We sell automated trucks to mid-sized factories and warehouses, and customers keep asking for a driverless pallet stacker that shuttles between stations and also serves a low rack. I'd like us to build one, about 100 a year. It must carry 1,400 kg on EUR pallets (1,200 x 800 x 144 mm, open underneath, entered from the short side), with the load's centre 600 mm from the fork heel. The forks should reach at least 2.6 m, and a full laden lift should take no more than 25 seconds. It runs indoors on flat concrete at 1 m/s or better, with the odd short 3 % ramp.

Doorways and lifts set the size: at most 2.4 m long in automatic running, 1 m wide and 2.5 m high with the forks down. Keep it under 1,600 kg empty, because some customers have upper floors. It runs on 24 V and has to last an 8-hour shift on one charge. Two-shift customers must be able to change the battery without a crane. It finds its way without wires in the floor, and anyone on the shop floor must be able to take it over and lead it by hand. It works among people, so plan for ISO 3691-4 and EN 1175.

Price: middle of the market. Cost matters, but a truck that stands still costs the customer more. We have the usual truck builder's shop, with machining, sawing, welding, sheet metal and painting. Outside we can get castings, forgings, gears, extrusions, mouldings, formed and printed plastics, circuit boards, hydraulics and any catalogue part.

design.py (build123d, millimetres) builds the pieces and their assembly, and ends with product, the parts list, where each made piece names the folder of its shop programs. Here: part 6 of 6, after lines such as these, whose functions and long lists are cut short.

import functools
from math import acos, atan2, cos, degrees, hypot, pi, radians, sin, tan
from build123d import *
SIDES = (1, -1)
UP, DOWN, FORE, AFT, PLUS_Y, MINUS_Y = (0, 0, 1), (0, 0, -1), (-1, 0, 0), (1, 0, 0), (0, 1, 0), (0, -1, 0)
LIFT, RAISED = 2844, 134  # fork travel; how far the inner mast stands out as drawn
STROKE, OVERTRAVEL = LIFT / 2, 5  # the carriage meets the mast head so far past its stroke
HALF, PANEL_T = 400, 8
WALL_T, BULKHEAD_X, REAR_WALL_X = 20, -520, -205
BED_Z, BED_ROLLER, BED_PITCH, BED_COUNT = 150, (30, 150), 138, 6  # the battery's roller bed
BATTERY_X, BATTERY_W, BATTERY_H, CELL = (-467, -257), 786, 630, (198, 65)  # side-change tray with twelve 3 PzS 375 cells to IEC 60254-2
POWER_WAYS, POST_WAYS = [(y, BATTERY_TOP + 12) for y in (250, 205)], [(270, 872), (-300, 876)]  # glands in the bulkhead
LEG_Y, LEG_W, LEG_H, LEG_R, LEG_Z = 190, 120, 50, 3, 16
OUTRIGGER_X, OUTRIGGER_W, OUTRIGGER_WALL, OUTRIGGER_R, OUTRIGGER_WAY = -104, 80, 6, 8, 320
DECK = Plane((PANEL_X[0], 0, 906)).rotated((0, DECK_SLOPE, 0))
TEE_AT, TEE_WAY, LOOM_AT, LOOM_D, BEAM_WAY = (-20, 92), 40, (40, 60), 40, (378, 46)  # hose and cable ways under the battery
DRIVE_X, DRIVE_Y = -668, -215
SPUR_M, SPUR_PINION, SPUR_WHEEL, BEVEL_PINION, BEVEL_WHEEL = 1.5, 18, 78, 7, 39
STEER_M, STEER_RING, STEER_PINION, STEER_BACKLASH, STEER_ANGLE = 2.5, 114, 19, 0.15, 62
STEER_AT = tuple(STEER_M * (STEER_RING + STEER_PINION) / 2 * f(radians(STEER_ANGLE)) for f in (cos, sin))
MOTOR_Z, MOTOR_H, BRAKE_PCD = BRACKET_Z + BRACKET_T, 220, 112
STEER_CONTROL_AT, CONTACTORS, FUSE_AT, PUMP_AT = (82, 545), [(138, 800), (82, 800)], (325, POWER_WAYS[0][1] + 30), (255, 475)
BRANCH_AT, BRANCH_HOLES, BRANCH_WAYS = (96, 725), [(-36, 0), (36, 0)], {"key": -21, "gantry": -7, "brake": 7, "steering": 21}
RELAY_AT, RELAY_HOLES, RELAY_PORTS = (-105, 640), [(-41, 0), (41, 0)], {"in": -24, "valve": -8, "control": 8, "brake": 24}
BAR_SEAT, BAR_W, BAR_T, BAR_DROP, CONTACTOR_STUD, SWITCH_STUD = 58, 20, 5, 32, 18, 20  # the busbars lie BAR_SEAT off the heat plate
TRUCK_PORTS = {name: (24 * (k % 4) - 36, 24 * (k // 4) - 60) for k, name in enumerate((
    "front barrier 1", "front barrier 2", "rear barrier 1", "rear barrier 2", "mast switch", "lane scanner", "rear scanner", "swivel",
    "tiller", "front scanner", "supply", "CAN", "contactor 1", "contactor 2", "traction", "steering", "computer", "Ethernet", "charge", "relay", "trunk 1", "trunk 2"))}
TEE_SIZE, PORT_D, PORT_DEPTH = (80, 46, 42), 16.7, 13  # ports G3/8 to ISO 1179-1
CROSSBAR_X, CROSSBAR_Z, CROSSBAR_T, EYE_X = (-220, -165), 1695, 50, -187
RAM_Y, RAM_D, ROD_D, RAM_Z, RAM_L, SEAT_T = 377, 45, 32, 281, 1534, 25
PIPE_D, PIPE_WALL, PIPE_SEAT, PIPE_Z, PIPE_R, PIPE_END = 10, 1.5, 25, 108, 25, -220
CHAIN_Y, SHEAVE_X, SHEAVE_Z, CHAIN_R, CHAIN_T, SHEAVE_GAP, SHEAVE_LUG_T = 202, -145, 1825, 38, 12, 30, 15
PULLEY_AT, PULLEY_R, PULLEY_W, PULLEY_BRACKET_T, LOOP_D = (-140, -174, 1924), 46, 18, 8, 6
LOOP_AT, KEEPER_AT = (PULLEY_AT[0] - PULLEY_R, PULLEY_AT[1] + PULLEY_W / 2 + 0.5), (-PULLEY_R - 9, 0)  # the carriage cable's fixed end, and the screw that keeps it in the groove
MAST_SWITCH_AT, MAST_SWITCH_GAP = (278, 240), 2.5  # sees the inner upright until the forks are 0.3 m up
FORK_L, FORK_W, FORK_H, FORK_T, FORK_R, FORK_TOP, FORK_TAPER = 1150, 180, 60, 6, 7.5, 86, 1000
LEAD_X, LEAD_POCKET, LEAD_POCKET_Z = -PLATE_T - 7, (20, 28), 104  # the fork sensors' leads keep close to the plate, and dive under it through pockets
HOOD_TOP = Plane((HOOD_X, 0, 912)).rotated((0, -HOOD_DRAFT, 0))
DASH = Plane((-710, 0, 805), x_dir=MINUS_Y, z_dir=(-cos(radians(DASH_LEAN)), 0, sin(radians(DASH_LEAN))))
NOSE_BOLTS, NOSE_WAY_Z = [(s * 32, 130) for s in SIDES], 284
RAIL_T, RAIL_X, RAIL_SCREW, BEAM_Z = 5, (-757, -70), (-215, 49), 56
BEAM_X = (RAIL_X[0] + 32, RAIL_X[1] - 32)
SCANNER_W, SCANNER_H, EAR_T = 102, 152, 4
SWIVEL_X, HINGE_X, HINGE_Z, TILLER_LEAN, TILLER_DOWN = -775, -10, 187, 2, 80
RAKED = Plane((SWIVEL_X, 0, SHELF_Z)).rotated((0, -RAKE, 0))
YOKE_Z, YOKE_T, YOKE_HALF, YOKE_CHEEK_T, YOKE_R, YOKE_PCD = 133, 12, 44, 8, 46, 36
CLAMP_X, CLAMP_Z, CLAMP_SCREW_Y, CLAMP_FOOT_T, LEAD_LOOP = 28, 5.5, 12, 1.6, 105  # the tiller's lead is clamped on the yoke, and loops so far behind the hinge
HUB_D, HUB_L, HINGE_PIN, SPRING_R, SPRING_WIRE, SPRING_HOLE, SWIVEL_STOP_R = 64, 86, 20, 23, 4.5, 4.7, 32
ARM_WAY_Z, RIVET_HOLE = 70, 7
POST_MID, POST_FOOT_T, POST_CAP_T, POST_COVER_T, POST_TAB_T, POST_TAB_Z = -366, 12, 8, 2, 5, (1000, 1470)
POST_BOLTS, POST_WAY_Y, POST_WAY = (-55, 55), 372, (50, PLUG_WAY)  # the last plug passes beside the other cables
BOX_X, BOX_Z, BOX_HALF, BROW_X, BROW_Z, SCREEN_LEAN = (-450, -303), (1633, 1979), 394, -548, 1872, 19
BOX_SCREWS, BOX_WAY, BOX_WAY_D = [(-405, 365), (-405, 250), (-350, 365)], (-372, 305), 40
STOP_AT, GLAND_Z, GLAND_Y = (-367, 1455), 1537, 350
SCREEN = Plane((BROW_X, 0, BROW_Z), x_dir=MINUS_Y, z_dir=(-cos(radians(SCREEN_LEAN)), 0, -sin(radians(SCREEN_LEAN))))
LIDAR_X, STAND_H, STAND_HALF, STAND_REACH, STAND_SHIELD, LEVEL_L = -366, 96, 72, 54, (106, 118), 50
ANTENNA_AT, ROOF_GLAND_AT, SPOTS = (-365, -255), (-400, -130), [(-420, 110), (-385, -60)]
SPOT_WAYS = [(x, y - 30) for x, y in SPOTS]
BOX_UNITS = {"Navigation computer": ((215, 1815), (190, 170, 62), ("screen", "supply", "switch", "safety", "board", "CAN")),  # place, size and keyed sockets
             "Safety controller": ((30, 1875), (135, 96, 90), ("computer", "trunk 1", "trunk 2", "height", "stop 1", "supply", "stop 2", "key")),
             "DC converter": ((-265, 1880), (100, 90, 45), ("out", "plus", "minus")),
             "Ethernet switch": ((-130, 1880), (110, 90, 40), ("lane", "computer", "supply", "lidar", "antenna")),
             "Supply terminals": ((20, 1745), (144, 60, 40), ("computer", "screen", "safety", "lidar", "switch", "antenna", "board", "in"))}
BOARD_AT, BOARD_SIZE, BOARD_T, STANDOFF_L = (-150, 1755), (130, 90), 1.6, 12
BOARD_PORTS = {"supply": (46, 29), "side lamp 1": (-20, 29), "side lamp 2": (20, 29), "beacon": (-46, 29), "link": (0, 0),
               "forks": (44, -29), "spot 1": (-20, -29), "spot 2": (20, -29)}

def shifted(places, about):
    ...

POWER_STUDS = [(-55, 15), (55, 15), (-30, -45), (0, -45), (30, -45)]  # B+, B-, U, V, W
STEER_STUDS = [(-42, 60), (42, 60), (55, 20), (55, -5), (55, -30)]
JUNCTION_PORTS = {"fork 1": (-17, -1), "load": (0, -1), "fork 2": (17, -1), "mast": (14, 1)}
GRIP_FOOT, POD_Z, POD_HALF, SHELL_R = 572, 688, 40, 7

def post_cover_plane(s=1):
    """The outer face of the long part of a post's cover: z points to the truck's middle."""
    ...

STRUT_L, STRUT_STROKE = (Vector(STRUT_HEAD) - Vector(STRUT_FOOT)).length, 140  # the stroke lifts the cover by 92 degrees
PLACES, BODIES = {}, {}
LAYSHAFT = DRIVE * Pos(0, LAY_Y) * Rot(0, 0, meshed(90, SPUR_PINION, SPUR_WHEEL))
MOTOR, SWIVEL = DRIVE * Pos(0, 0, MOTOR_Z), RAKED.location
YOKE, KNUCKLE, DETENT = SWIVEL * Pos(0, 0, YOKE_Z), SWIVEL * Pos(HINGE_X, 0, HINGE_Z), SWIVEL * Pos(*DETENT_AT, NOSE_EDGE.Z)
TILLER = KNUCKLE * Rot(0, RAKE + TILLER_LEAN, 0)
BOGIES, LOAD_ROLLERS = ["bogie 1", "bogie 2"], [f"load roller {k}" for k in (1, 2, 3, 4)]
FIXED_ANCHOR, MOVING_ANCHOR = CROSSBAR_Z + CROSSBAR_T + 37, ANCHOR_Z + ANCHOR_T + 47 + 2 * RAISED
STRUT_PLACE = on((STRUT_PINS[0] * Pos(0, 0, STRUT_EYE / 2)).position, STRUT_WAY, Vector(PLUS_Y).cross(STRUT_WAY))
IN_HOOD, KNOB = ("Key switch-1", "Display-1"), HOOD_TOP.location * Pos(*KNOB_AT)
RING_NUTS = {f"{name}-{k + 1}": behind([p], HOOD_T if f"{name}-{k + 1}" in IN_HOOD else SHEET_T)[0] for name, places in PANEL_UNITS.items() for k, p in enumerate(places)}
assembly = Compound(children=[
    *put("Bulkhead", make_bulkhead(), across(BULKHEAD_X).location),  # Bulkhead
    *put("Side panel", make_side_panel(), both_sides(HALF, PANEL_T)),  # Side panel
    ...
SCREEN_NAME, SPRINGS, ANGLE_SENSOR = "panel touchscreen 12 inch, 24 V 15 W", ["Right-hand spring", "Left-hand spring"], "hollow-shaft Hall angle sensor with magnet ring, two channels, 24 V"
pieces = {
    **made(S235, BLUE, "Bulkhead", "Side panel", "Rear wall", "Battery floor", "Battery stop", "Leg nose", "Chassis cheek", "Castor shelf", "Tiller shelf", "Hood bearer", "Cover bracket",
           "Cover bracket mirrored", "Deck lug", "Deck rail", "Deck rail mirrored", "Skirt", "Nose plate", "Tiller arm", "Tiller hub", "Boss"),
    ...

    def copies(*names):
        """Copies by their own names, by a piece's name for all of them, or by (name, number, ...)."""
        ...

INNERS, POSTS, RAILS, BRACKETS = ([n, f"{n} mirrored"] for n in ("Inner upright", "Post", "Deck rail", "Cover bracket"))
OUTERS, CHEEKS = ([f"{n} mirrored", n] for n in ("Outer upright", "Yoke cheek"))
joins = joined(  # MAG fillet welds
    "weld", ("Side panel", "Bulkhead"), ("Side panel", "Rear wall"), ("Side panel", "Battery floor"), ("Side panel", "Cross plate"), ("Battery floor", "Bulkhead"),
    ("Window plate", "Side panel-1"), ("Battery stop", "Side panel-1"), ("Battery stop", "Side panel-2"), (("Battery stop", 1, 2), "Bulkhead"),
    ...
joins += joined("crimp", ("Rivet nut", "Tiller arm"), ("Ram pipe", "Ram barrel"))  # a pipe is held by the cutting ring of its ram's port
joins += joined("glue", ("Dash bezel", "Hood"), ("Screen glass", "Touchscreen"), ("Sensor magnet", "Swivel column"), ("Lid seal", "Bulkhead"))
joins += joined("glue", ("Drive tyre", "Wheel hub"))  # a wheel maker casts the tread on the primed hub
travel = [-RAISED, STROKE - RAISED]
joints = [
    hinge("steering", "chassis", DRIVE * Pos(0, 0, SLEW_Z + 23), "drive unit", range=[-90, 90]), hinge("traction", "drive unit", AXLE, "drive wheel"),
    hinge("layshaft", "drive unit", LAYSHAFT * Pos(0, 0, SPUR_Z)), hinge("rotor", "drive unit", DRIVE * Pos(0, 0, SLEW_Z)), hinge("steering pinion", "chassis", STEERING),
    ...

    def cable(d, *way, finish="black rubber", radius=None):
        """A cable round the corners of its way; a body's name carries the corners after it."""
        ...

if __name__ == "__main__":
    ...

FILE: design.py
    def lead(copy, at, way, length):
        """A terminal of a copy, in its own coordinates, and the point to which its lead runs straight."""
        name, _, k = copy.rpartition("-")
        return [(PLACES[name][int(k) - 1] * Pos(Vector(at) + Vector(way) * t)).position for t in (0, length)]

    def into(ends):
        return ends[::-1]

    def point(frame, *at):
        return (frame * Pos(*at)).position

    power_stud = lambda k, n, length=42: lead(f"Motor controller-{k}", (*POWER_STUDS[n], 70), UP, length)
    steer_stud = lambda n, length=24: lead("Steering controller-1", (*STEER_STUDS[n], 74), UP, length)
    contactor_stud = lambda k, length: lead(f"Contactor-{k}", (0, CONTACTOR_STUD, 78), UP, length)
    switch_stud = lambda s, length: lead("Disconnect switch-1", (s * SWITCH_STUD, -47, 28), MINUS_Y, length)
    branch_stud = lambda way, s, length: lead("Branch fuses-1", (BRANCH_WAYS[way], s * 12, 36), UP, length)
    drive_socket = lambda k, u, length=30: lead(f"Motor controller-{k}", (u, 50, 60), UP, length)
    steer_socket = lambda u, length=40: lead("Steering controller-1", (u, 83, 64), UP, length)
    truck_port = lambda name, length: lead("Distribution box-1", (*TRUCK_PORTS[name], 44), UP, length)
    relay_port = lambda name, length: lead("Brake relay-1", (RELAY_PORTS[name], 0, 46), UP, length)
    stem_end = lambda copy, length=16, u=0: lead(copy, (0, u, -22), DOWN, length)

    board_port = lambda name, length=30: lead("Interface board-1", (*BOARD_PORTS[name], BOARD_T), UP, length)

    # Where a cable's lug lies on the side of a stud
    power_lug = lambda k, n, u: lead(f"Motor controller-{k}", (POWER_STUDS[n][0] + u, POWER_STUDS[n][1], 66), UP, 0)[0]
    contactor_lug = lambda k, u, v: lead(f"Contactor-{k}", (u, v, 73), UP, 0)[0]
    fuse_lug = lambda s, length: lead("Main fuse-1", (4, s * 30, 42), AFT, length)

    def carriage_port(name, length):
        u, s = JUNCTION_PORTS[name]
        return lead("Junction box-1", (u, s * 26, 26), (0, s, 0), length)

    def box_socket(name, socket, length=38):
        _, (w, h, depth), sockets = BOX_UNITS[name]
        return lead(f"{name}-1", ((sockets.index(socket) - (len(sockets) - 1) / 2) * w / (len(sockets) + 0.5), 14 - h / 2, depth - 6), UP, length)

    def up_post(s, u=0, v=0):
        return [(BOX_WAY[0] + u, s * (BOX_WAY[1] + v), z) for z in (1575, 1662)]

    def to_post(s, u, x, seat):
        """From x through its seat in the bulkhead's gland, over the battery and up a post, u from the middle."""
        (y, z), = shifted([seat], POST_WAYS[s < 0])
        return [(x, y, z), (-435 + u, y, z), (POST_MID + u, s * POST_WAY_Y, 830), (POST_MID + u, s * POST_WAY_Y, 960), (-368 + u, s * 355, 1400), *up_post(s, u - 8 * (s < 0))]

    def uplink(d, port, length, u, seat, *way):
        """From the distribution box up the +y post into the control box."""
        ends = truck_port(port, length)
        return cable(d, *ends, (ends[1].X, 170, 520), (ends[1].X, 186, 700), *to_post(1, u, ends[1].X + 14, seat), *way)

    def over_wheel(x, y, z, r):
        return ["mast", (x - r, y, z + r + RAISED), (x + r, y, z + r + RAISED), "carriage"]

    def through_loom(u, v, port):
        y, z, ends = LOOM_AT[0] + u, LOOM_AT[1] + v, truck_port(port, 26 + 6 * list(TRUCK_PORTS).index(port))
        return [(-420, y, z), (ends[1].X, y, z), (ends[1].X, 122, 150), (ends[1].X, 122, 232), *into(ends)]

    def down_fork(s):
        """Through the plate's pocket and along the fork's edge, clear of the load rollers."""
        z = FORK_TOP + 2 * RAISED - FORK_T - 4
        return [(LEAD_X, s * LEG_Y, z + 24), (-16, s * LEG_Y, z), (10, s * LEG_Y, z), (90, s * (LEG_Y - 70), z), (960, s * (LEG_Y - 70), z), *into(lead(f"Fork sensor-{1 + (s < 0)}", (0, 0, -54), DOWN, 30))]

    COMPUTER, SAFETY, CONVERTER, SWITCH, TERMINALS = BOX_UNITS
    RED, TEE_X, HOSE_X, LOOP_Y = "red rubber", BULKHEAD_X + WALL_T + TEE_SIZE[2] / 2, BULKHEAD_X - 52, LOOP_AT[1]
    (PLUS_Y_WAY, PLUG_Z), (MINUS_Y_WAY, _), LOOP_END = *POWER_WAYS, (*LOOP_AT, CROSSBAR_Z + CROSSBAR_T + 26)

    # Supply rails
    #   B+, 24 V, 250 A for good and 365 A for seconds: battery plug (320 A), main fuse (250 A), disconnect switch and two contactors in series (400 A each),
    #     then the two motor controllers; in 70 mm2 up to the first contactor, and in busbars of 100 mm2 from there. B- returns to the plug.
    #   Behind the contactors: steering, 24 V, through 50 A in 10 mm2; the coils of the brake and the lowering valve, 24 V, through 5 A and a path each of the brake relay.
    #   Ahead of them: key, 24 V 2.5 A, through 4 A to the controllers' logic, and on to the distribution box, which fuses each scanner, barrier and sensor with 1 A.
    #   Gantry, 24 V 8 A, ahead of them too: through 15 A, with its return, up the -y post to the DC converter and its supply terminals. These feed computer, touchscreen,
    #     safety controller, lidar, Ethernet switch, antenna and interface board, 110 W in all. All rails share B- as 0 V.
    #   Both poles float; the strap under the nose drains the chassis' static charge.
    # Drivers and inputs
    #   Traction motor (3 x 25 mm2), the brake coil's minus and the encoder: motor controller 1.
    #   Pump motor (3 x 25 mm2), the lowering valve's minus and the pressure sensor, which stops lowering when the chains go slack: motor controller 2.
    #   Steering motor (3 x 6 mm2), its encoder and the ring sensor: steering controller. Display, tiller head and swivel sensor: the truck's CAN bus.
    #   The navigation computer commands traction, steering and lift over that bus, by its own CAN lead from the distribution box.
    #   Safety scanners, light barriers, mast switch, and the safety channels of the traction and steering encoders: distribution box, then two trunks up the +y post
    #     to the safety controller. The height encoder has its own lead to it. From speed, angle and height it chooses the scanners' fields and limits the speed.
    #   The trunks have 34 cores: scanner outputs 4, field selection 4, barriers 4, mast switch 2, encoders 8, contactors 4, brake relay 3, charge pilot 2, 0 V 2, spare 1.
    #   Stop buttons and mode key: safety controller. Each of its two channels holds one contactor and one channel of the brake relay, and it reads their mirror contacts back.
    #     Either contactor cuts all three drives. Either relay channel parts both coils from the drives' charged DC links: the brake closes and the lowering valve shuts.
    #   Charge pilot: a charger's plug opens the loop through the charging socket and the battery plug. The safety controller then drops contactors and brake relay (EN 1175).
    #   Fork tip and load sensors: junction box, then the cable over the mast's pulley to the interface board.
    #   Lidar, antenna and, through the distribution box, the lane scanner: Ethernet switch. Touchscreen: computer.
    #   Spotlights, side lamps (the turn signals) and beacon: an output each of the interface board.
    cables = [
        # Two leaf chains BL444 (44 kN each), the hoses and the height encoder's wire; the chains are drawn as round cables
        *(cable(CHAIN_T, (SHEAVE_X - CHAIN_R, s * CHAIN_Y, FIXED_ANCHOR - 6), *over_wheel(SHEAVE_X, s * CHAIN_Y, SHEAVE_Z, CHAIN_R), (SHEAVE_X + CHAIN_R, s * CHAIN_Y, MOVING_ANCHOR - 6),
                finish="blackened steel", radius=CHAIN_R) for s in SIDES),
        cable(15, *lead("Power pack-1", (83, -22, 76), MINUS_Y, 120), (HOSE_X, 150, 220), (HOSE_X, 150, TEE_AT[1]), (HOSE_X, *TEE_AT), (BULKHEAD_X + WALL_T + PORT_DEPTH, *TEE_AT)),
        *(cable(13, (TEE_X, TEE_AT[0] + s * (TEE_SIZE[0] / 2 - PORT_DEPTH), TEE_AT[1]), (TEE_X, TEE_AT[0] + s * 120, TEE_AT[1]), (TEE_X, s * RAM_Y, PIPE_Z), (PIPE_END, s * RAM_Y, PIPE_Z)) for s in SIDES),
        cable(1, lead("Height encoder-1", (0, 54, 10), UP, 0)[0], "mast", lead("Wire end-1", (0, 0, 16), UP, 0)[0], finish="steel"),

        # Power
        cable(16, (-345, 100, PLUG_Z), (-345, PLUS_Y_WAY, PLUG_Z), *into(fuse_lug(-1, FUSE_AT[0] - 4 - PLUS_Y_WAY)), finish=RED, radius=48),
        cable(16, *fuse_lug(1, 130), *into(switch_stud(1, 260)), finish=RED), cable(16, *switch_stud(-1, 338), contactor_lug(1, 0, 22), finish=RED, radius=48),
        cable(16, (-385, 100, PLUG_Z), (-385, MINUS_Y_WAY, PLUG_Z), (-650, MINUS_Y_WAY, PLUG_Z), (-650, 0, PLUG_Z), power_lug(2, 1, -3)),
        cable(16, power_lug(2, 1, 3), (-622, -160, 790), (-622, -235, 790), power_lug(1, 1, -3)),
        *(cable(10, (-592, y, 730), (-592, y, 675), (-575, end, 620), (-575, end, MOTOR_Z + 200), finish="orange rubber") for y, end in ((-210, -193), (-240, -215), (-270, -237))),
        *(cable(10, (-594, y, 730), (-594, y, z), (-594, PUMP_AT[0] - 58, z), finish="orange rubber") for y, z in ((-15, 694), (-45, 680), (-75, 666))),
        *(cable(size, *contactor_stud(k, out), *into(branch_stud(way, 1, out + 42)), finish=RED) for way, size, k, out in (("key", 4, 1, 20), ("gantry", 5, 1, 28), ("brake", 4, 2, 20), ("steering", 6, 2, 28))),
        cable(6, *branch_stud("steering", -1, 62), *into(steer_stud(0)), finish=RED), cable(6, *power_stud(2, 1, 28), *into(steer_stud(1))),
        cable(4, *branch_stud("brake", -1, 100), *into(relay_port("in", 80)), finish=RED),
        cable(4, *relay_port("brake", 30), (-650, -100, 625), *into(lead("Brake-1", (0, 63, 30), PLUS_Y, 30)), finish=RED),
        cable(4, *relay_port("valve", 122), (-688, 170, 640), *into(lead("Power pack-1", (0, 18, 164), PLUS_Y, 40)), finish=RED),
        cable(4, *branch_stud("key", -1, 96), *into(stem_end("Key switch-1", 20, -6)), finish=RED),
        *(cable(6, (-596, STEER_CONTROL_AT[0] - u, STEER_CONTROL_AT[1] + v), (-596, DRIVE_Y + STEER_AT[1] + 35, STEER_CONTROL_AT[1] + v), finish="orange rubber") for u, v in STEER_STUDS[2:]),
        cable(5, *branch_stud("gantry", -1, 106), (-668, -10, 858), (-552, -40, 858), (-552, -170, 879), *to_post(-1, 3, -552, (0, 3)),
              *into(box_socket(CONVERTER, "plus", 44)), finish=RED),
        cable(5, *power_stud(1, 1, 40), *to_post(-1, -3, -638, (0, -3)), *into(box_socket(CONVERTER, "minus", 44))),

        # Truck signals
        cable(6, *lead("Brake-1", (0, 0, 74), UP, 60), *into(drive_socket(1, 18, 80))), cable(5, *lead("Steering motor-1", (0, 0, 240), UP, 36), *into(steer_socket(18))),
        cable(5, *lead("Brake-1", (0, 30, 60), PLUS_Y, 45), (-644, 10, 560), *into(truck_port("traction", 76))),
        cable(5, *lead("Steering motor-1", (-24, 0, 228), FORE, 20), (-634, 20, 420), *into(truck_port("steering", 66))),
        *(cable(4, *lead(f"Contactor-{k}", (-16, 0, 70), UP, 17), (-615, y, 400), *into(truck_port(f"contactor {k}", 51))) for k, y in ((1, 146), (2, 97))),
        cable(5, *lead("Ring sensor-1", (0, 0, -54), DOWN, 90), (-542, -270, 500), (-542, -12, 500), (-640, -12, 500), *into(steer_socket(6, 48))),
        cable(5, *lead("Power pack-1", (0, 0, 173), UP, 24), (-700, 150, 690), *into(drive_socket(2, -18, 100))),
        cable(5, *stem_end("Display-1", 20), *into(drive_socket(2, 6, 40))), cable(5, *stem_end("Key switch-1", 20), *into(drive_socket(1, 6, 40))),
        cable(6, *drive_socket(1, -18, 22), *into(drive_socket(2, 18, 22))), cable(6, *drive_socket(2, 0, 78), *into(steer_socket(-6, 66))),
        cable(6, *steer_socket(-18, 62), *into(truck_port("CAN", 88))), cable(5, *drive_socket(2, -9, 86), (-664, 40, 480), *into(truck_port("supply", 98)), finish=RED),
        cable(4, *relay_port("control", 66), (-654, 0, 600), (-640, 14, 420), *into(truck_port("relay", 60))),
        cable(5, "tiller", *(point(TILLER, x, 0, z) for x, z in ((0, POD_Z), (0, ARM_WAY_Z), (LEAD_LOOP - 10, ARM_WAY_Z))),
              "yoke", *(point(YOKE, x, 0, YOKE_T + CLAMP_Z) for x in (HINGE_X + LEAD_LOOP, -4)), "chassis", point(SWIVEL, -4, 0, -50),
              (-700, 125, 165), (-650, 125, 250), *into(truck_port("tiller", 84))),
        cable(4, *lead("Swivel sensor-1", (22, 0, 7), AFT, 25), (-700, 134, 188), (-660, 134, 250), *into(truck_port("swivel", 82))),
        cable(4, *(point(PLACES["Battery"][0], 0, y, BATTERY_H + 15) for y in (75 - BATTERY_W / 2, -50))),
        cable(4, (-365, 100, PLUG_Z + 10), (-365, 130, PLUG_Z + 10), *((x, POST_WAYS[0][0] - 6, POST_WAYS[0][1] + 6.3) for x in (-445, -620)), (-636, 180, 700), (-636, 160, 520), *into(truck_port("charge", 64))),

        # From the chassis to the gantry
        uplink(8, "trunk 1", 102, -4.5, (4.2, 0), (-470, 240, 1780), *into(box_socket(SAFETY, "trunk 1", 50))),
        uplink(8, "trunk 2", 92, 4.5, (-4.2, 0), (-462, 240, 1768), *into(box_socket(SAFETY, "trunk 2", 60))),
        uplink(6, "computer", 84, 12, (0, 6), (-440, 250, 1690), *into(box_socket(COMPUTER, "CAN", 58))),
        uplink(6, "Ethernet", 110, -12, (0, -6), (-445, 262, 1720), (-446, 0, 1812), *into(box_socket(SWITCH, "lane", 56))),

        # Scanners, light barriers and mast switch
        cable(6, *lead("Scanner body-2", (-22, 0, SCANNER_H), UP, 34), (-834, 0, NOSE_WAY_Z), (-812, 52, 282), (-690, 75, 282), *into(truck_port("front scanner", 66))),
        cable(6, *lead("Scanner body-1", (-51, 20, 127), FORE, 49), (-214, 20, 70), *through_loom(-10, 8, "rear scanner"), finish="green rubber"),
        cable(5, *lead("Lane scanner-1", (-15, 0, 86), UP, 24), (-214, 100, 210), (-214, 70, 70), *through_loom(8, 8, "lane scanner")),
        cable(4, *lead("Mast switch-1", (0, 0, -54), DOWN, 14), (-215, MAST_SWITCH_AT[0], 80), (-280, 110, 80), *through_loom(0, 12, "mast switch")),
        *(cable(5, (BEAM_X[0], s * (HALF + RAIL_T + 9), BEAM_WAY[1]), (BEAM_X[0], s * BEAM_WAY[0], BEAM_WAY[1]), (-420, s * BEAM_WAY[0], BEAM_WAY[1]), (-350, s * 290, 78), (-350, LOOM_AT[0] + s * 70, 78),
                *through_loom(s * 12, -2, f"front barrier {k}")) for k, s in enumerate(SIDES, 1)),
        *(cable(5, (BEAM_X[1], s * (HALF + RAIL_T + 9), BEAM_WAY[1]), (BEAM_X[1], s * OUTRIGGER_WAY, LEG_Z + LEG_H / 2), (-250, s * OUTRIGGER_WAY, LEG_Z + LEG_H / 2), (-300, s * 280, 78), (-300, LOOM_AT[0] + s * 70, 78),
                *through_loom(s * 5, -10, f"rear barrier {k}")) for k, s in enumerate(SIDES, 1)),

        # Mast and forks. The carriage's cable is a high-flex mast cable, gripped by the crossbar's gland; it is reeved like the chains, and so keeps its length
        cable(LOOP_D, *board_port("forks", 60), *up_post(-1, 8, 4)[:0:-1], (BOX_WAY[0] + 8, -GLAND_Y + 20, GLAND_Z), *lead("Gland-2", (0, 0, -30), UP, 130), (*LOOP_AT, 1560), LOOP_END),
        cable(LOOP_D, LOOP_END, *over_wheel(PULLEY_AT[0], LOOP_Y, PULLEY_AT[2], PULLEY_R), (PULLEY_AT[0] + PULLEY_R, LOOP_Y, 640), *into(carriage_port("mast", 50)), radius=PULLEY_R),
        cable(5, "carriage", *carriage_port("fork 1", 18), *((LEAD_X, y, 135 + 2 * RAISED) for y in (-75, LEG_Y)), *down_fork(1)),
        cable(5, "carriage", *carriage_port("fork 2", 18), (LEAD_X, -LEG_Y, 122 + 2 * RAISED), *down_fork(-1)),
        cable(5, "carriage", *carriage_port("load", 20), *into(lead("Load sensor-1", (0, -5, -50), MINUS_Y, 105))),
        cable(6, *lead("Height encoder-1", (0, -42, 20), MINUS_Y, 90), *into(lead("Gland-1", (0, 0, -30), UP, 84)), (BOX_WAY[0] + 8, GLAND_Y - 20, GLAND_Z), *up_post(1, 6, 8)[1:], (-440, 220, 1700), (-450, 120, 1780),
              *into(box_socket(SAFETY, "height", 32)), finish="grey rubber"),

        # Gantry
        *(cable(5, *stem_end(f"Stop collar-{k}", 32), *up_post(s, 2, -10), (-440, s * 200, 1740), *into(box_socket(SAFETY, f"stop {k}", 30))) for k, s in enumerate(SIDES, 1)),
        cable(5, *stem_end("Key switch-2", 24), *up_post(-1, 0, 10), (-450, -190, 1780), *into(box_socket(SAFETY, "key", 40))),
        cable(6, *lead("Lidar body-1", (0, -53, 25), MINUS_Y, 50), *into(lead("Gland-3", (2.4, 0, -30), UP, 130)), *into(box_socket(SWITCH, "lidar", 50)), finish="green rubber"),
        cable(4, *lead("Lidar body-1", (-20, -53, 25), MINUS_Y, 50), *into(lead("Gland-3", (-3.2, 0, -30), UP, 130)), (-425, -60, 1810), *into(box_socket(TERMINALS, "lidar", 52))),
        cable(4, *stem_end("Antenna-1", 14, 4), (-420, ANTENNA_AT[1] + 4, 1943), *into(box_socket(SWITCH, "antenna", 44))),
        cable(4, *stem_end("Antenna-1", 14, -4), (-432, ANTENNA_AT[1] - 4, 1943), *into(box_socket(TERMINALS, "antenna", 59))),
        cable(4, *stem_end("Beacon-1", 13), (LIDAR_X, -56, 1944), (-385, -56, 1800), *into(board_port("beacon"))),
        *(cable(4, *stem_end(f"Side lamp-{k + 1}"), (-440, s * 320, 1950), (-440, -150 + s * 60, 1950), *into(board_port(f"side lamp {k + 1}", 85))) for k, s in enumerate(SIDES)),
        *(cable(5, (*p, BOX_Z[0] - 60), (*p, 1668), *into(board_port(f"spot {k + 1}", 45))) for k, p in enumerate(SPOT_WAYS)),
        cable(6, "cover", *lead("Touchscreen-1", (-80, 0, -36), DOWN, 28), (-490, 20, 1950), (-490, 60, 1950), "chassis", (-440, 150, 1950), *into(box_socket(COMPUTER, "screen", 44))),
        cable(4, "cover", *lead("Touchscreen-1", (-100, 0, -36), DOWN, 22), (-490, 30, 1938), (-490, 70, 1938), "chassis", (-446, 150, 1938), *into(box_socket(TERMINALS, "screen", 62))),
        cable(6, *box_socket(SWITCH, "computer", 72), (-444, 20, 1790), *into(box_socket(COMPUTER, "switch", 50))),
        cable(5, *box_socket(CONVERTER, "out", 30), *into(box_socket(TERMINALS, "in", 35))), cable(4, *box_socket(TERMINALS, "board", 24), *into(board_port("supply", 44))),
        cable(4, *box_socket(TERMINALS, "switch", 42), *into(box_socket(SWITCH, "supply", 42))), cable(4, *box_socket(TERMINALS, "safety", 70), *into(box_socket(SAFETY, "supply", 20))),
        cable(4, *box_socket(TERMINALS, "computer", 47), (-420, 200, 1715), *into(box_socket(COMPUTER, "supply", 25))),
        cable(5, *box_socket(SAFETY, "computer", 22), *into(box_socket(COMPUTER, "safety", 40))), cable(5, *board_port("link", 56), (-412, 60, 1760), *into(box_socket(COMPUTER, "board", 24))),
    ]

    def step(way, travel, *names):
        """Each name is one step; its copies come from way."""
        return [{"put": copies(*(n if isinstance(n, list) else [n])), "from": list(way), "travel": travel} for n in names]

    def first(*names):
        return [{"put": copies(*names)}]

    def axial(travel, *names, way=1):
        """Copies that go in along their own axes, as screws do."""
        steps = []
        for n in names:
            ways = {}
            for copy in copies(n):
                name, _, k = copy.rpartition("-")
                ways.setdefault(tuple(round(v * way, 5) + 0 for v in Plane(PLACES[name][int(k) - 1]).z_dir), []).append(copy)
            steps += [{"put": same, "from": list(w), "travel": travel} for w, same in ways.items()]
        return steps

    def sideways(travel, *names):
        """The first half of the copies come from +y, the others from -y."""
        return [s for n in names for c in [copies(*(n if isinstance(n, list) else [n]))] for s in step(PLUS_Y, travel, c[:len(c) // 2]) + step(MINUS_Y, travel, c[len(c) // 2:])]

    def group(name, *steps):
        return [{"group": name, "steps": [s for part in steps for s in part]}]

    def along(name, *path):
        return [{"put": copies(name), "path": [list(p) for p in path]}]

    def bearing(use, k, travel=30, way=1):
        return [{**axial(travel, (f"{use} inner", k), way=way)[0], "put": [f"{use} inner-{k}", f"{use} outer-{k}"]}]

    def guides(*numbers):
        return [s for k in numbers for s in bearing("Guide roller", k) + axial(25, ("Pad shim", k), ("Side pad", k))]

    def panel_units(*names):
        return axial(40, *names) + axial(25, ("Ring nut", *(list(RING_NUTS).index(n) + 1 for n in names)))

    def bogie(k):
        rollers = [group(f"roller {r}", first(("Load roller", r)), bearing("Roller bearing", 2 * r - 1), bearing("Roller bearing", 2 * r), axial(100, ("Roller axle", r)),
                         axial(20, ("Roller spacer", 2 * r - 1, 2 * r))) for r in (2 * k - 1, 2 * k)]
        return sum(rollers, []) + group(f"bogie {k}", first(("Bogie plate", 2 * k)), step(PLUS_Y, 30, f"@roller {2 * k - 1}", f"@roller {2 * k}", ("Bogie plate", 2 * k - 1))) + step(UP, 100, f"@bogie {k}")

    def post(k):
        s, name = SIDES[k - 1], POSTS[k - 1]
        inward, tabs = post_cover_plane(s).z_dir, range(4 * k - 3, 4 * k + 1)
        rail = group(f"rail {k}", first(RAILS[k - 1]), axial(10, ("Weld nut", 12 + k, 14 + k)))
        return rail + group(f"post {k}", first(name), step((0, -s, 0), 220, ("Post gusset", 2 * k - 1, 2 * k), ("Post foot", k), ("Post cap", k)), step(inward, 60, ("Post tab", *tabs)),
                     step((0, s, 0), 60, [f"Stop collar-{k}", f"Stop button-{k}"]), axial(25, ("Ring nut", k)), axial(25, f"Gland-{k}", f"Gland nut-{k}"),
                     panel_units(("Blanking plug-1", "Key switch-2")[k - 1]),
                     step((0, -s, 0), 220, ("Post cover", "Post cover mirrored")[k - 1]), axial(20, ("Post cover screw", *tabs)),
                     step(-DECK.z_dir, 40, f"@rail {k}"), axial(30, ("Post bolt", 2 * k - 1, 2 * k), ("Post bush", k))) + along(f"@post {k}", (0, 0, 50), (0, s * 300, 0))

    def side_rail(k):
        s = SIDES[k - 1]
        return group(f"side rail {k}", first(("Side rail", k)), step((0, s, 0), 40, [f"Front barrier guard-{k}", f"Rear barrier guard-{k}"]),
                     along(("Small bush", 2 * k - 1), (0, s * 9, 0), (60, 0, 0)), along(("Small bush", 2 * k), (0, s * 9, 0), (-80, 0, 0)), step(AFT, 60, ("Light barrier", k)),
                     step(FORE, 80, ("Light barrier", k + 2)), axial(20, ("Barrier screw", 2 * k - 1, 2 * k, 2 * k + 3, 2 * k + 4))) + step((0, s, 0), 40, f"@side rail {k}")

    # Screws of the drive unit, running gear, mast and tiller go in with medium threadlocker. Each weldment is coated after its last seam.
    order = [
        # Chassis weldment and running gear
        *first("Bulkhead"), *step(AFT, 60, "Battery floor", "Leg", "Leg cheek", "Leg nose"), *step(DOWN, 80, "Leg tie"), *sideways(60, "Outrigger"), *step(UP, 900, "Cross plate"), *step(UP, 60, "Rear wall"),
        *sideways(40, "Side panel"), *step(PLUS_Y, 20, "Window plate"), *step(UP, 760, "Battery stop"), *step(FORE, 60, "Castor shelf", "Chassis cheek", "Tiller shelf", BRACKETS), *axial(15, "Skirt nut"),
        *step(UP, 150, "Hood bearer", "Deck lug"), *axial(30, ("Boss", 1, 2, 3, 4)),
        *axial(25, ("Small bush", 5, 6), "Loom bush", "Wall bush"), *bogie(1), *bogie(2), *axial(130, "Bogie pin"), *axial(20, "Pin washer", "Pin screw"),
        *step(DOWN, 180, "Castor shim", ["Castor plate", "Castor fork", "Castor wheel"]), *axial(40, "Castor bolt"), *along("Tee block-1", (10, 0, 0), (0, 0, -150)),
        *along("Tee screw", (60, 0, 0), (0, 0, -150)), *axial(30, "Power gland", "Split gland", "Gland-5"),
        *step(UP, 800, *([f"Bed spindle-{k + 1}", f"Bed roller-{k + 1}"] for k in range(BED_COUNT))), *axial(20, "Bed screw"),

        # Drive unit
        *group("axle", first("Axle cover"), axial(40, "Axle shim"), bearing("Taper bearing", 1, 40), axial(20, "Axle seal", way=-1), axial(140, "Wheel axle", way=-1), axial(90, "Crown wheel"), axial(40, "Axle nut"),
               bearing("Gear bearing", 1, 30, -1)),
        *group("layshaft", first("Bevel pinion"), bearing("Gear bearing", 2, 100), axial(90, "Lay spacer"), bearing("Gear bearing", 3, 60, -1), step(Plane(LAYSHAFT).x_dir, 15, "Key")),
        *group("wheel", first("Wheel hub"), axial(90, "Drive tyre")),
        *group("bracket", first("Drive deck"), step(UP, 30, "Drive back", "Drive gusset"), step(DOWN, 60, "Pilot ring", "Ring sensor", "Sensor nut-1")),
        *group("motor", first("Traction stator", "Traction rotor"), bearing("Shaft bearing", 1, 40, -1), axial(70, "Input pinion", way=-1), axial(40, "Pinion pin"), axial(80, "Brake", "Brake screw")),
        *group("steering", first("Steering motor", "Steering shaft"), step(DOWN, 40, "Steering pinion"), axial(25, "Gear washer-2", "Gear screw-2")),
        *group("drive", first("Bevel case"), axial(20, "Oil plug", "Case dowel"), axial(80, ("Gear shim", 1, 2)), step(MINUS_Y, 15, "Cover seal"), step(MINUS_Y, 120, "@axle"), axial(30, "Axle cover screw"),
               step(UP, 100, "@layshaft", "Gear shim-3", "Spur case", "Spur wheel"), axial(25, "Gear washer-1", "Gear screw-1"), step(UP, 40, "Ring gear"), axial(90, "Case bolt", "Ring bolt"),
               axial(25, "Steering cam", "Steering cam screw"), step(UP, 40, ["Slewing ring inner", "Slewing ring outer"]),
               axial(45, "Slewing screw"), step(UP, 40, "@bracket"), step(UP, 260, "@motor"), axial(55, "Motor bolt"), step(UP, 240, "@steering"), axial(30, "Steering screw"),
               step(MINUS_Y, 120, "@wheel"), axial(30, "Wheel bolt")),
        *along("@drive", (0, 0, 335), (-450, 0, 0)), *axial(40, "Bracket bolt"),

        # Hydraulics, electrics and the tiller's swivel
        *along("Distribution box-1", (-20, 0, 0), (0, 0, 680)), *along("Heat plate-1", (-20, 0, 0), (0, 0, 520)), *axial(20, "Heat plate screw"), *step(FORE, 300, "Motor controller", "Steering controller", "Contactor", "Main fuse", "Branch fuses"),
        *step(FORE, 300, "Brake relay"), *axial(20, "Unit screw"), *step(FORE, 250, "Link bar", "Plus bar"), *axial(25, "Contactor nut", "Controller nut"), *along("Power pack", (-20, 0, 0), (0, 0, 20), (-330, 0, 0)), *axial(25, "Pump screw"),
        *group("disconnect", first("Switch bracket"), step(HOOD_TOP.z_dir, 20, "Disconnect switch"), axial(20, "Switch screw")), *step(FORE, 150, "@disconnect"), *axial(20, "Switch bracket screw"),
        *group("swivel", first("Swivel housing"), bearing("Shaft bearing", 2, 30, -1), bearing("Shaft bearing", 3), axial(110, "Swivel column"), step(-RAKED.z_dir, 30, "Circlip")), *step(UP, 100, "@swivel"),
        *axial(25, "Housing screw"), *step(-RAKED.z_dir, 20, ["Swivel sensor", "Sensor magnet"]), *axial(25, "Swivel sensor screw"),

        # Carriage and mast
        *(s for k in (1, 2) for s in group(f"fork {k}", first(("Fork", k)), step(DOWN, 160, ("Fork spine", 2 * k - 1, 2 * k), ("Fork nose", k)))),
        *group("carriage", first("Carriage plate"), step(DOWN, 200, "@fork 1", "@fork 2"), step(UP, 40, "Backrest"), step(FORE, 40, "Carriage cheek", "Anchor block"), axial(20, "Carriage stub"),
               guides(5, 6, 7, 8), axial(60, "Fork sensor"), along("Load sensor-1", (-60, 0, 0)), axial(50, ("Sensor nut", 2, 3, 4)), axial(30, "Junction box", "Junction screw")),
        *group("inner mast", first("Mast head"), step(AFT, 60, INNERS, "Sheave lug"), step(FORE, 30, "Inner tie"), step(UP, 30, "Pulley bracket"), axial(20, ("Mast stub", 1, 2)), guides(1, 2),
               step(AFT, 100, ["Sheave inner-1", "Sheave outer-1"], ["Sheave inner-2", "Sheave outer-2"]), axial(70, "Sheave pin", way=-1),
               axial(20, "Sheave screw", "Wire end"), axial(35, "Cable pulley", "Pulley pin", "Pulley screw", "Keeper screw")),
        *group("mast", first("Foot bar"), step(AFT, 40, OUTERS, "Roller post", ("Scanner ear", 1, 2, 5)), step(FORE, 40, "Mast lug", "Crossbar", "Guard lug"),
               step(UP, 30, "Lifting eye"), sideways(30, "Ram seat"), axial(20, ("Mast stub", 3, 4)), guides(3, 4), axial(50, "Mast switch", "Sensor nut-5"),
               step(AFT, 150, ["Scanner body-1", "Scanner window-1"], "Lane scanner"), axial(20, ("Scanner screw", 1, 2, 3, 4, 9, 10)),
               step(UP, 60, ["Ram barrel-1", "Ram rod-1"], ["Ram barrel-2", "Ram rod-2"]), axial(30, "Ram nut"), step(DOWN, 30, "Ram pipe"), sideways(70, "Top strap", "Middle strap", "Ram guard"),
               axial(20, "Strap screw", "Gland-4"),
               along("@inner mast", (0, 0, 1548), (-20, 0, 7), (-32, 0, 15), (0, 0, 250)),  # its low rollers pass behind the top rollers, over the short rear flanges
               axial(80, "Rod screw"), step(DOWN, 760, "@carriage"),
               step(AFT, 200, ("Anchor nut", 1, 3)), along(("Anchor nut", 5, 7), (0, 0, 400), (300, 0, 0)), step(UP, 120, "Chain anchor"), along(("Anchor nut", 2, 4), (0, 0, -30), (200, 0, 0)),
               axial(28, ("Anchor nut", 6, 8)), axial(55, "Height encoder", "Encoder screw")),
        *step(AFT, 1300, "@mast"), *axial(40, ("Mast washer", 1, 2), ("Mast bolt", 1, 2)),
        *(s for name in (("Mast washer", *range(3, 11)), ("Mast bolt", *range(3, 11)), "Guard spacer") for s in along(name, (-60, 0, 0), (0, 0, 200))),

        # Posts, battery and covers. The battery is charged and topped up in place; with lid and latch off, it rolls out to -y onto a roller stand
        *along("Mast guard", (-70, 0, 0), (0, 0, 250)), *along("Mast guard screw", (-60, 0, 0), (0, 0, 200)),
        *post(1), *axial(20, ("Deck screw", 1, 2, 3, 4)), *post(2), *axial(20, ("Deck screw", 5, 6, 7, 8)), *step(MINUS_Y, 820, "Battery"), *step(UP, 150, "Battery latch", "Latch screw", "Lid seal"),
        *along("Battery lid-1", (0, 0, 20), (-30, 0, 0), (0, 0, 90), (-600, 0, 0)), *axial(20, "Lid screw"),
        *group("skirt", first("Skirt"), step(UP, 20, "Nose plate"), step(RAKED.z_dir, 15, "Detent seat"), step(FORE, 20, ("Scanner ear", 3, 4), "Skirt bush")), *step(FORE, 200, "@skirt"), *axial(25, "Skirt screw", "Nose screw"),
        *step(FORE, 120, ["Scanner body-2", "Scanner window-2"]), *axial(20, ("Scanner screw", 5, 6, 7, 8)), *step(FORE, 20, "Earthing strap"), *axial(20, "Nose guard screw-5"),
        *step(FORE, 130, "Nose guard"), *axial(20, ("Nose guard screw", 1, 2, 3, 4)), *step(UP, 100, "Guard cap"),
        *axial(20, "Guard cap screw"), *sideways(40, ["Side cover mirrored", "Side cover"]), *side_rail(1), *side_rail(2), *axial(25, "Side cover screw", "Rail screw"),

        # Tiller and hood. For service the hood comes off with its four screws and the knob
        *group("yoke base", first("Yoke base"), step(RAKED.z_dir, 20, "Tiller stop"), axial(30, "Swivel stop", "Tiller buffer")), *step(RAKED.z_dir, 40, "@yoke base"),
        *axial(25, ("Yoke screw", 1, 2, 3, 4), "Yoke bush", "Lead clamp", "Lead clamp screw"), *step(RAKED.z_dir, 25, ["Plunger body", "Plunger ball"]),
        *group("hood", first("Hood"), step(DASH.z_dir, 20, "Dash bezel"), panel_units(*IN_HOOD)),
        *along("@hood", (0, 0, 130), (-400, 0, 0)), *axial(30, "Hood washer", "Hood screw", "Disconnect knob"),
        *group("grip", first("Grip shell-1"), axial(20, "Grip shell-2"), axial(120, "Control pod"), axial(25, "Grip screw")),
        *group("tiller", first("Tiller hub"), axial(30, "Tiller arm"), sideways(30, "Stop cam"), axial(110, "Hinge pin", "Arm bush", "Rivet nut"), axial(60, *SPRINGS), axial(40, "Head shell-1"), step(-Plane(TILLER).x_dir, 40, "@grip", "Head shell-2"),
               axial(30, "Head screw", "Shell screw"), step(MINUS_Y, 30, "Yoke cheek"), step(PLUS_Y, 30, "Yoke cheek mirrored"),
               axial(20, "Hinge bush")),
        *along("@tiller", (0, 0, 60), (-300, 0, 0)), *axial(25, ("Yoke screw", 5, 6, 7, 8), "Yoke cap"),
        *along(("Yoke cap screw", 1, 2), (0, 30, 0), (-200, 0, 0)), *along(("Yoke cap screw", 3, 4), (0, -30, 0), (-200, 0, 0)),

        # Control box
        *group("box", first("Control box"), sideways(20, "Box end"), axial(160, ("Boss", 5, 6, 7, 8), ("Weld nut", *range(5, 13))), step(UP, 20, "Lock keeper"),
               axial(25, "Gland-3", "Gland nut-3", "Box end screw"), panel_units("Antenna-1", "Beacon-1", "Side lamp-1", "Side lamp-2", "Blanking plug-2", "Blanking plug-3"), step(DOWN, 30, "Spotlight"), axial(20, ("Box screw", 7, 8), ("Small bush", 7, 8))),
        *step(UP, 500, "@box"), *axial(20, ("Box screw", 1, 2, 3, 4, 5, 6), "Box bush"),
        *group("electronics", first("Mounting plate"), axial(20, *BOX_UNITS, "Box unit screw", "Board spacer", "Interface board", "Board screw")), *step(FORE, 200, "@electronics"), *axial(20, "Mounting screw"),
        *group("cover", first("Service cover"), sideways(20, "Cover end"), axial(20, "Boss-9", ("Weld nut", 1, 2, 3, 4)), step(SCREEN.z_dir, 60, ["Touchscreen", "Screen glass"]), axial(15, "Screen screw", "Type plate", "Type plate screw"),
               step(SCREEN.z_dir, 40, ["Lock body", "Lock barrel"]), axial(30, ("Ring nut", list(RING_NUTS).index("Lock body-1") + 1), "Lock cam", "Cam screw"),
               step(MINUS_Y, 30, ["Strut rod", "Strut tube"]), step(AFT, 30, "Strut block"), axial(30, "Strut screw")),
        *along("@cover", (0, 0, 12), (-150, 0, 0)), *step(UP, 20, ["Hinge leaf-1", "Hinge flap-1"], ["Hinge leaf-2", "Hinge flap-2"]),
        *axial(15, "Strut block screw"),
        *group("lidar", first("Lidar stand"), step(UP, 20, "Levelling post", ["Lidar body", "Lidar head"]), axial(65, "Lidar screw")), *step(UP, 80, "@lidar"), *axial(15, "Roof screw"),
    ]

    product = {
        "name": "Autonomous support-leg stacker",
        "yearly": 100,
        "pieces": pieces,
        "bodies": BODIES,
        "joins": joins,
        "joints": joints,
        "stops": [*({"joint": "lift", "at": at, "between": ["Ram rod-1", "Ram barrel-1"]} for at in travel),
                  {"joint": "carriage", "at": travel[1] + OVERTRAVEL, "between": ["Carriage cheek-1", "Mast head-1"]},
                  *({"joint": "tiller", "at": at, "between": ["Stop cam-1", stop]} for at, stop in ((0, "Tiller buffer-1"), (TILLER_DOWN, "Tiller stop-1"))),
                  *({"joint": "tiller swivel", "at": s * 90, "between": ["Swivel stop-1", "Nose plate-1"]} for s in SIDES),
                  {"joint": "strut", "at": 0, "between": ["Cover end-1", "Box end-1"]}, {"joint": "strut", "at": STRUT_STROKE, "between": ["Strut tube-1", "Strut rod-1"]}],
        "loops": [{"between": ["strut tube", "cover"], "at": list((STRUT_PLACE * Pos(0, 0, STRUT_L)).position), "axis": PLUS_Y}],
        "couples": [
            {"follows": "layshaft", "drive": "traction", "ratio": BEVEL_WHEEL / BEVEL_PINION, "between": ["Bevel pinion-1", "Crown wheel-1"], "unit": True},
            {"follows": "rotor", "drive": "layshaft", "ratio": -SPUR_WHEEL / SPUR_PINION, "between": ["Input pinion-1", "Spur wheel-1"]},
            {"follows": "steering pinion", "drive": "steering", "ratio": -STEER_RING / STEER_PINION, "between": ["Steering pinion-1", "Ring gear-1"]},
            {"follows": "carriage", "drive": "lift", "ratio": 1, "cable": True},  # by the two leaf chains
        ],
        "springs": [{"copy": f"{name}-1", "from": ["yoke", list(point(KNUCKLE, -SPRING_R, s * 51, 0))], "to": ["tiller", list(point(KNUCKLE, SPRING_R, s * 2, 0))]} for name, s in zip(SPRINGS, SIDES)],
        "followers": [{"joint": "detent", "between": ["Plunger ball-1", "Detent seat-1", "Nose plate-1"], "toward": -1}],
        "rolls": {"along": AFT, "wheels": [["traction", "Drive tyre-1"], ["castor wheel", "Castor wheel-1"], *([name, f"Load roller-{k + 1}"] for k, name in enumerate(LOAD_ROLLERS))]},
        "drives": [
            {"joint": "traction", "by": ["Traction stator-1", "Traction rotor-1"], "rated": 130, "peak": 350, "speed": 600, "brake": True, "with": "steering"},  # 6 N m through 24:1; 1.2 m/s
            {"joint": "steering", "by": ["Steering motor-1", "Steering shaft-1"], "rated": 180, "peak": 360, "speed": 55},  # 0.8 N m through 300:1
            {"joint": "lift", "by": ["Ram barrel-1", "Ram rod-1"], "rated": 33800, "peak": 37000, "speed": 75, "brake": True},
        ],
        "tools": [{"on": "Fork-1", "at": [600, 0, FORK_TOP + 2 * RAISED], "payload_kg": 1400}],
        "carries": [{"on": copies("Fork"), "newtons": 13730}],
        "cables": cables,
        "order": order,
        "show": [{"move": {"lift": -RAISED}, "seconds": 0.7}, {"move": {"roll": 700}, "seconds": 1.3}, {"move": {"lift": 700}, "seconds": 1.8}, {"move": {"roll": 0}, "seconds": 1.3},
                 {"move": {"steering": 70, "tiller": 45, "tiller swivel": 30}, "seconds": 1}, {"move": {"steering": 0, "tiller": 0, "tiller swivel": 0, "lift": 0}, "seconds": 1.5}],
        "spec": {"size": [2120, 860, 2270], "grams": 1370000, "volts": 24, "watts": 4800, "run_hours": 8},
    }
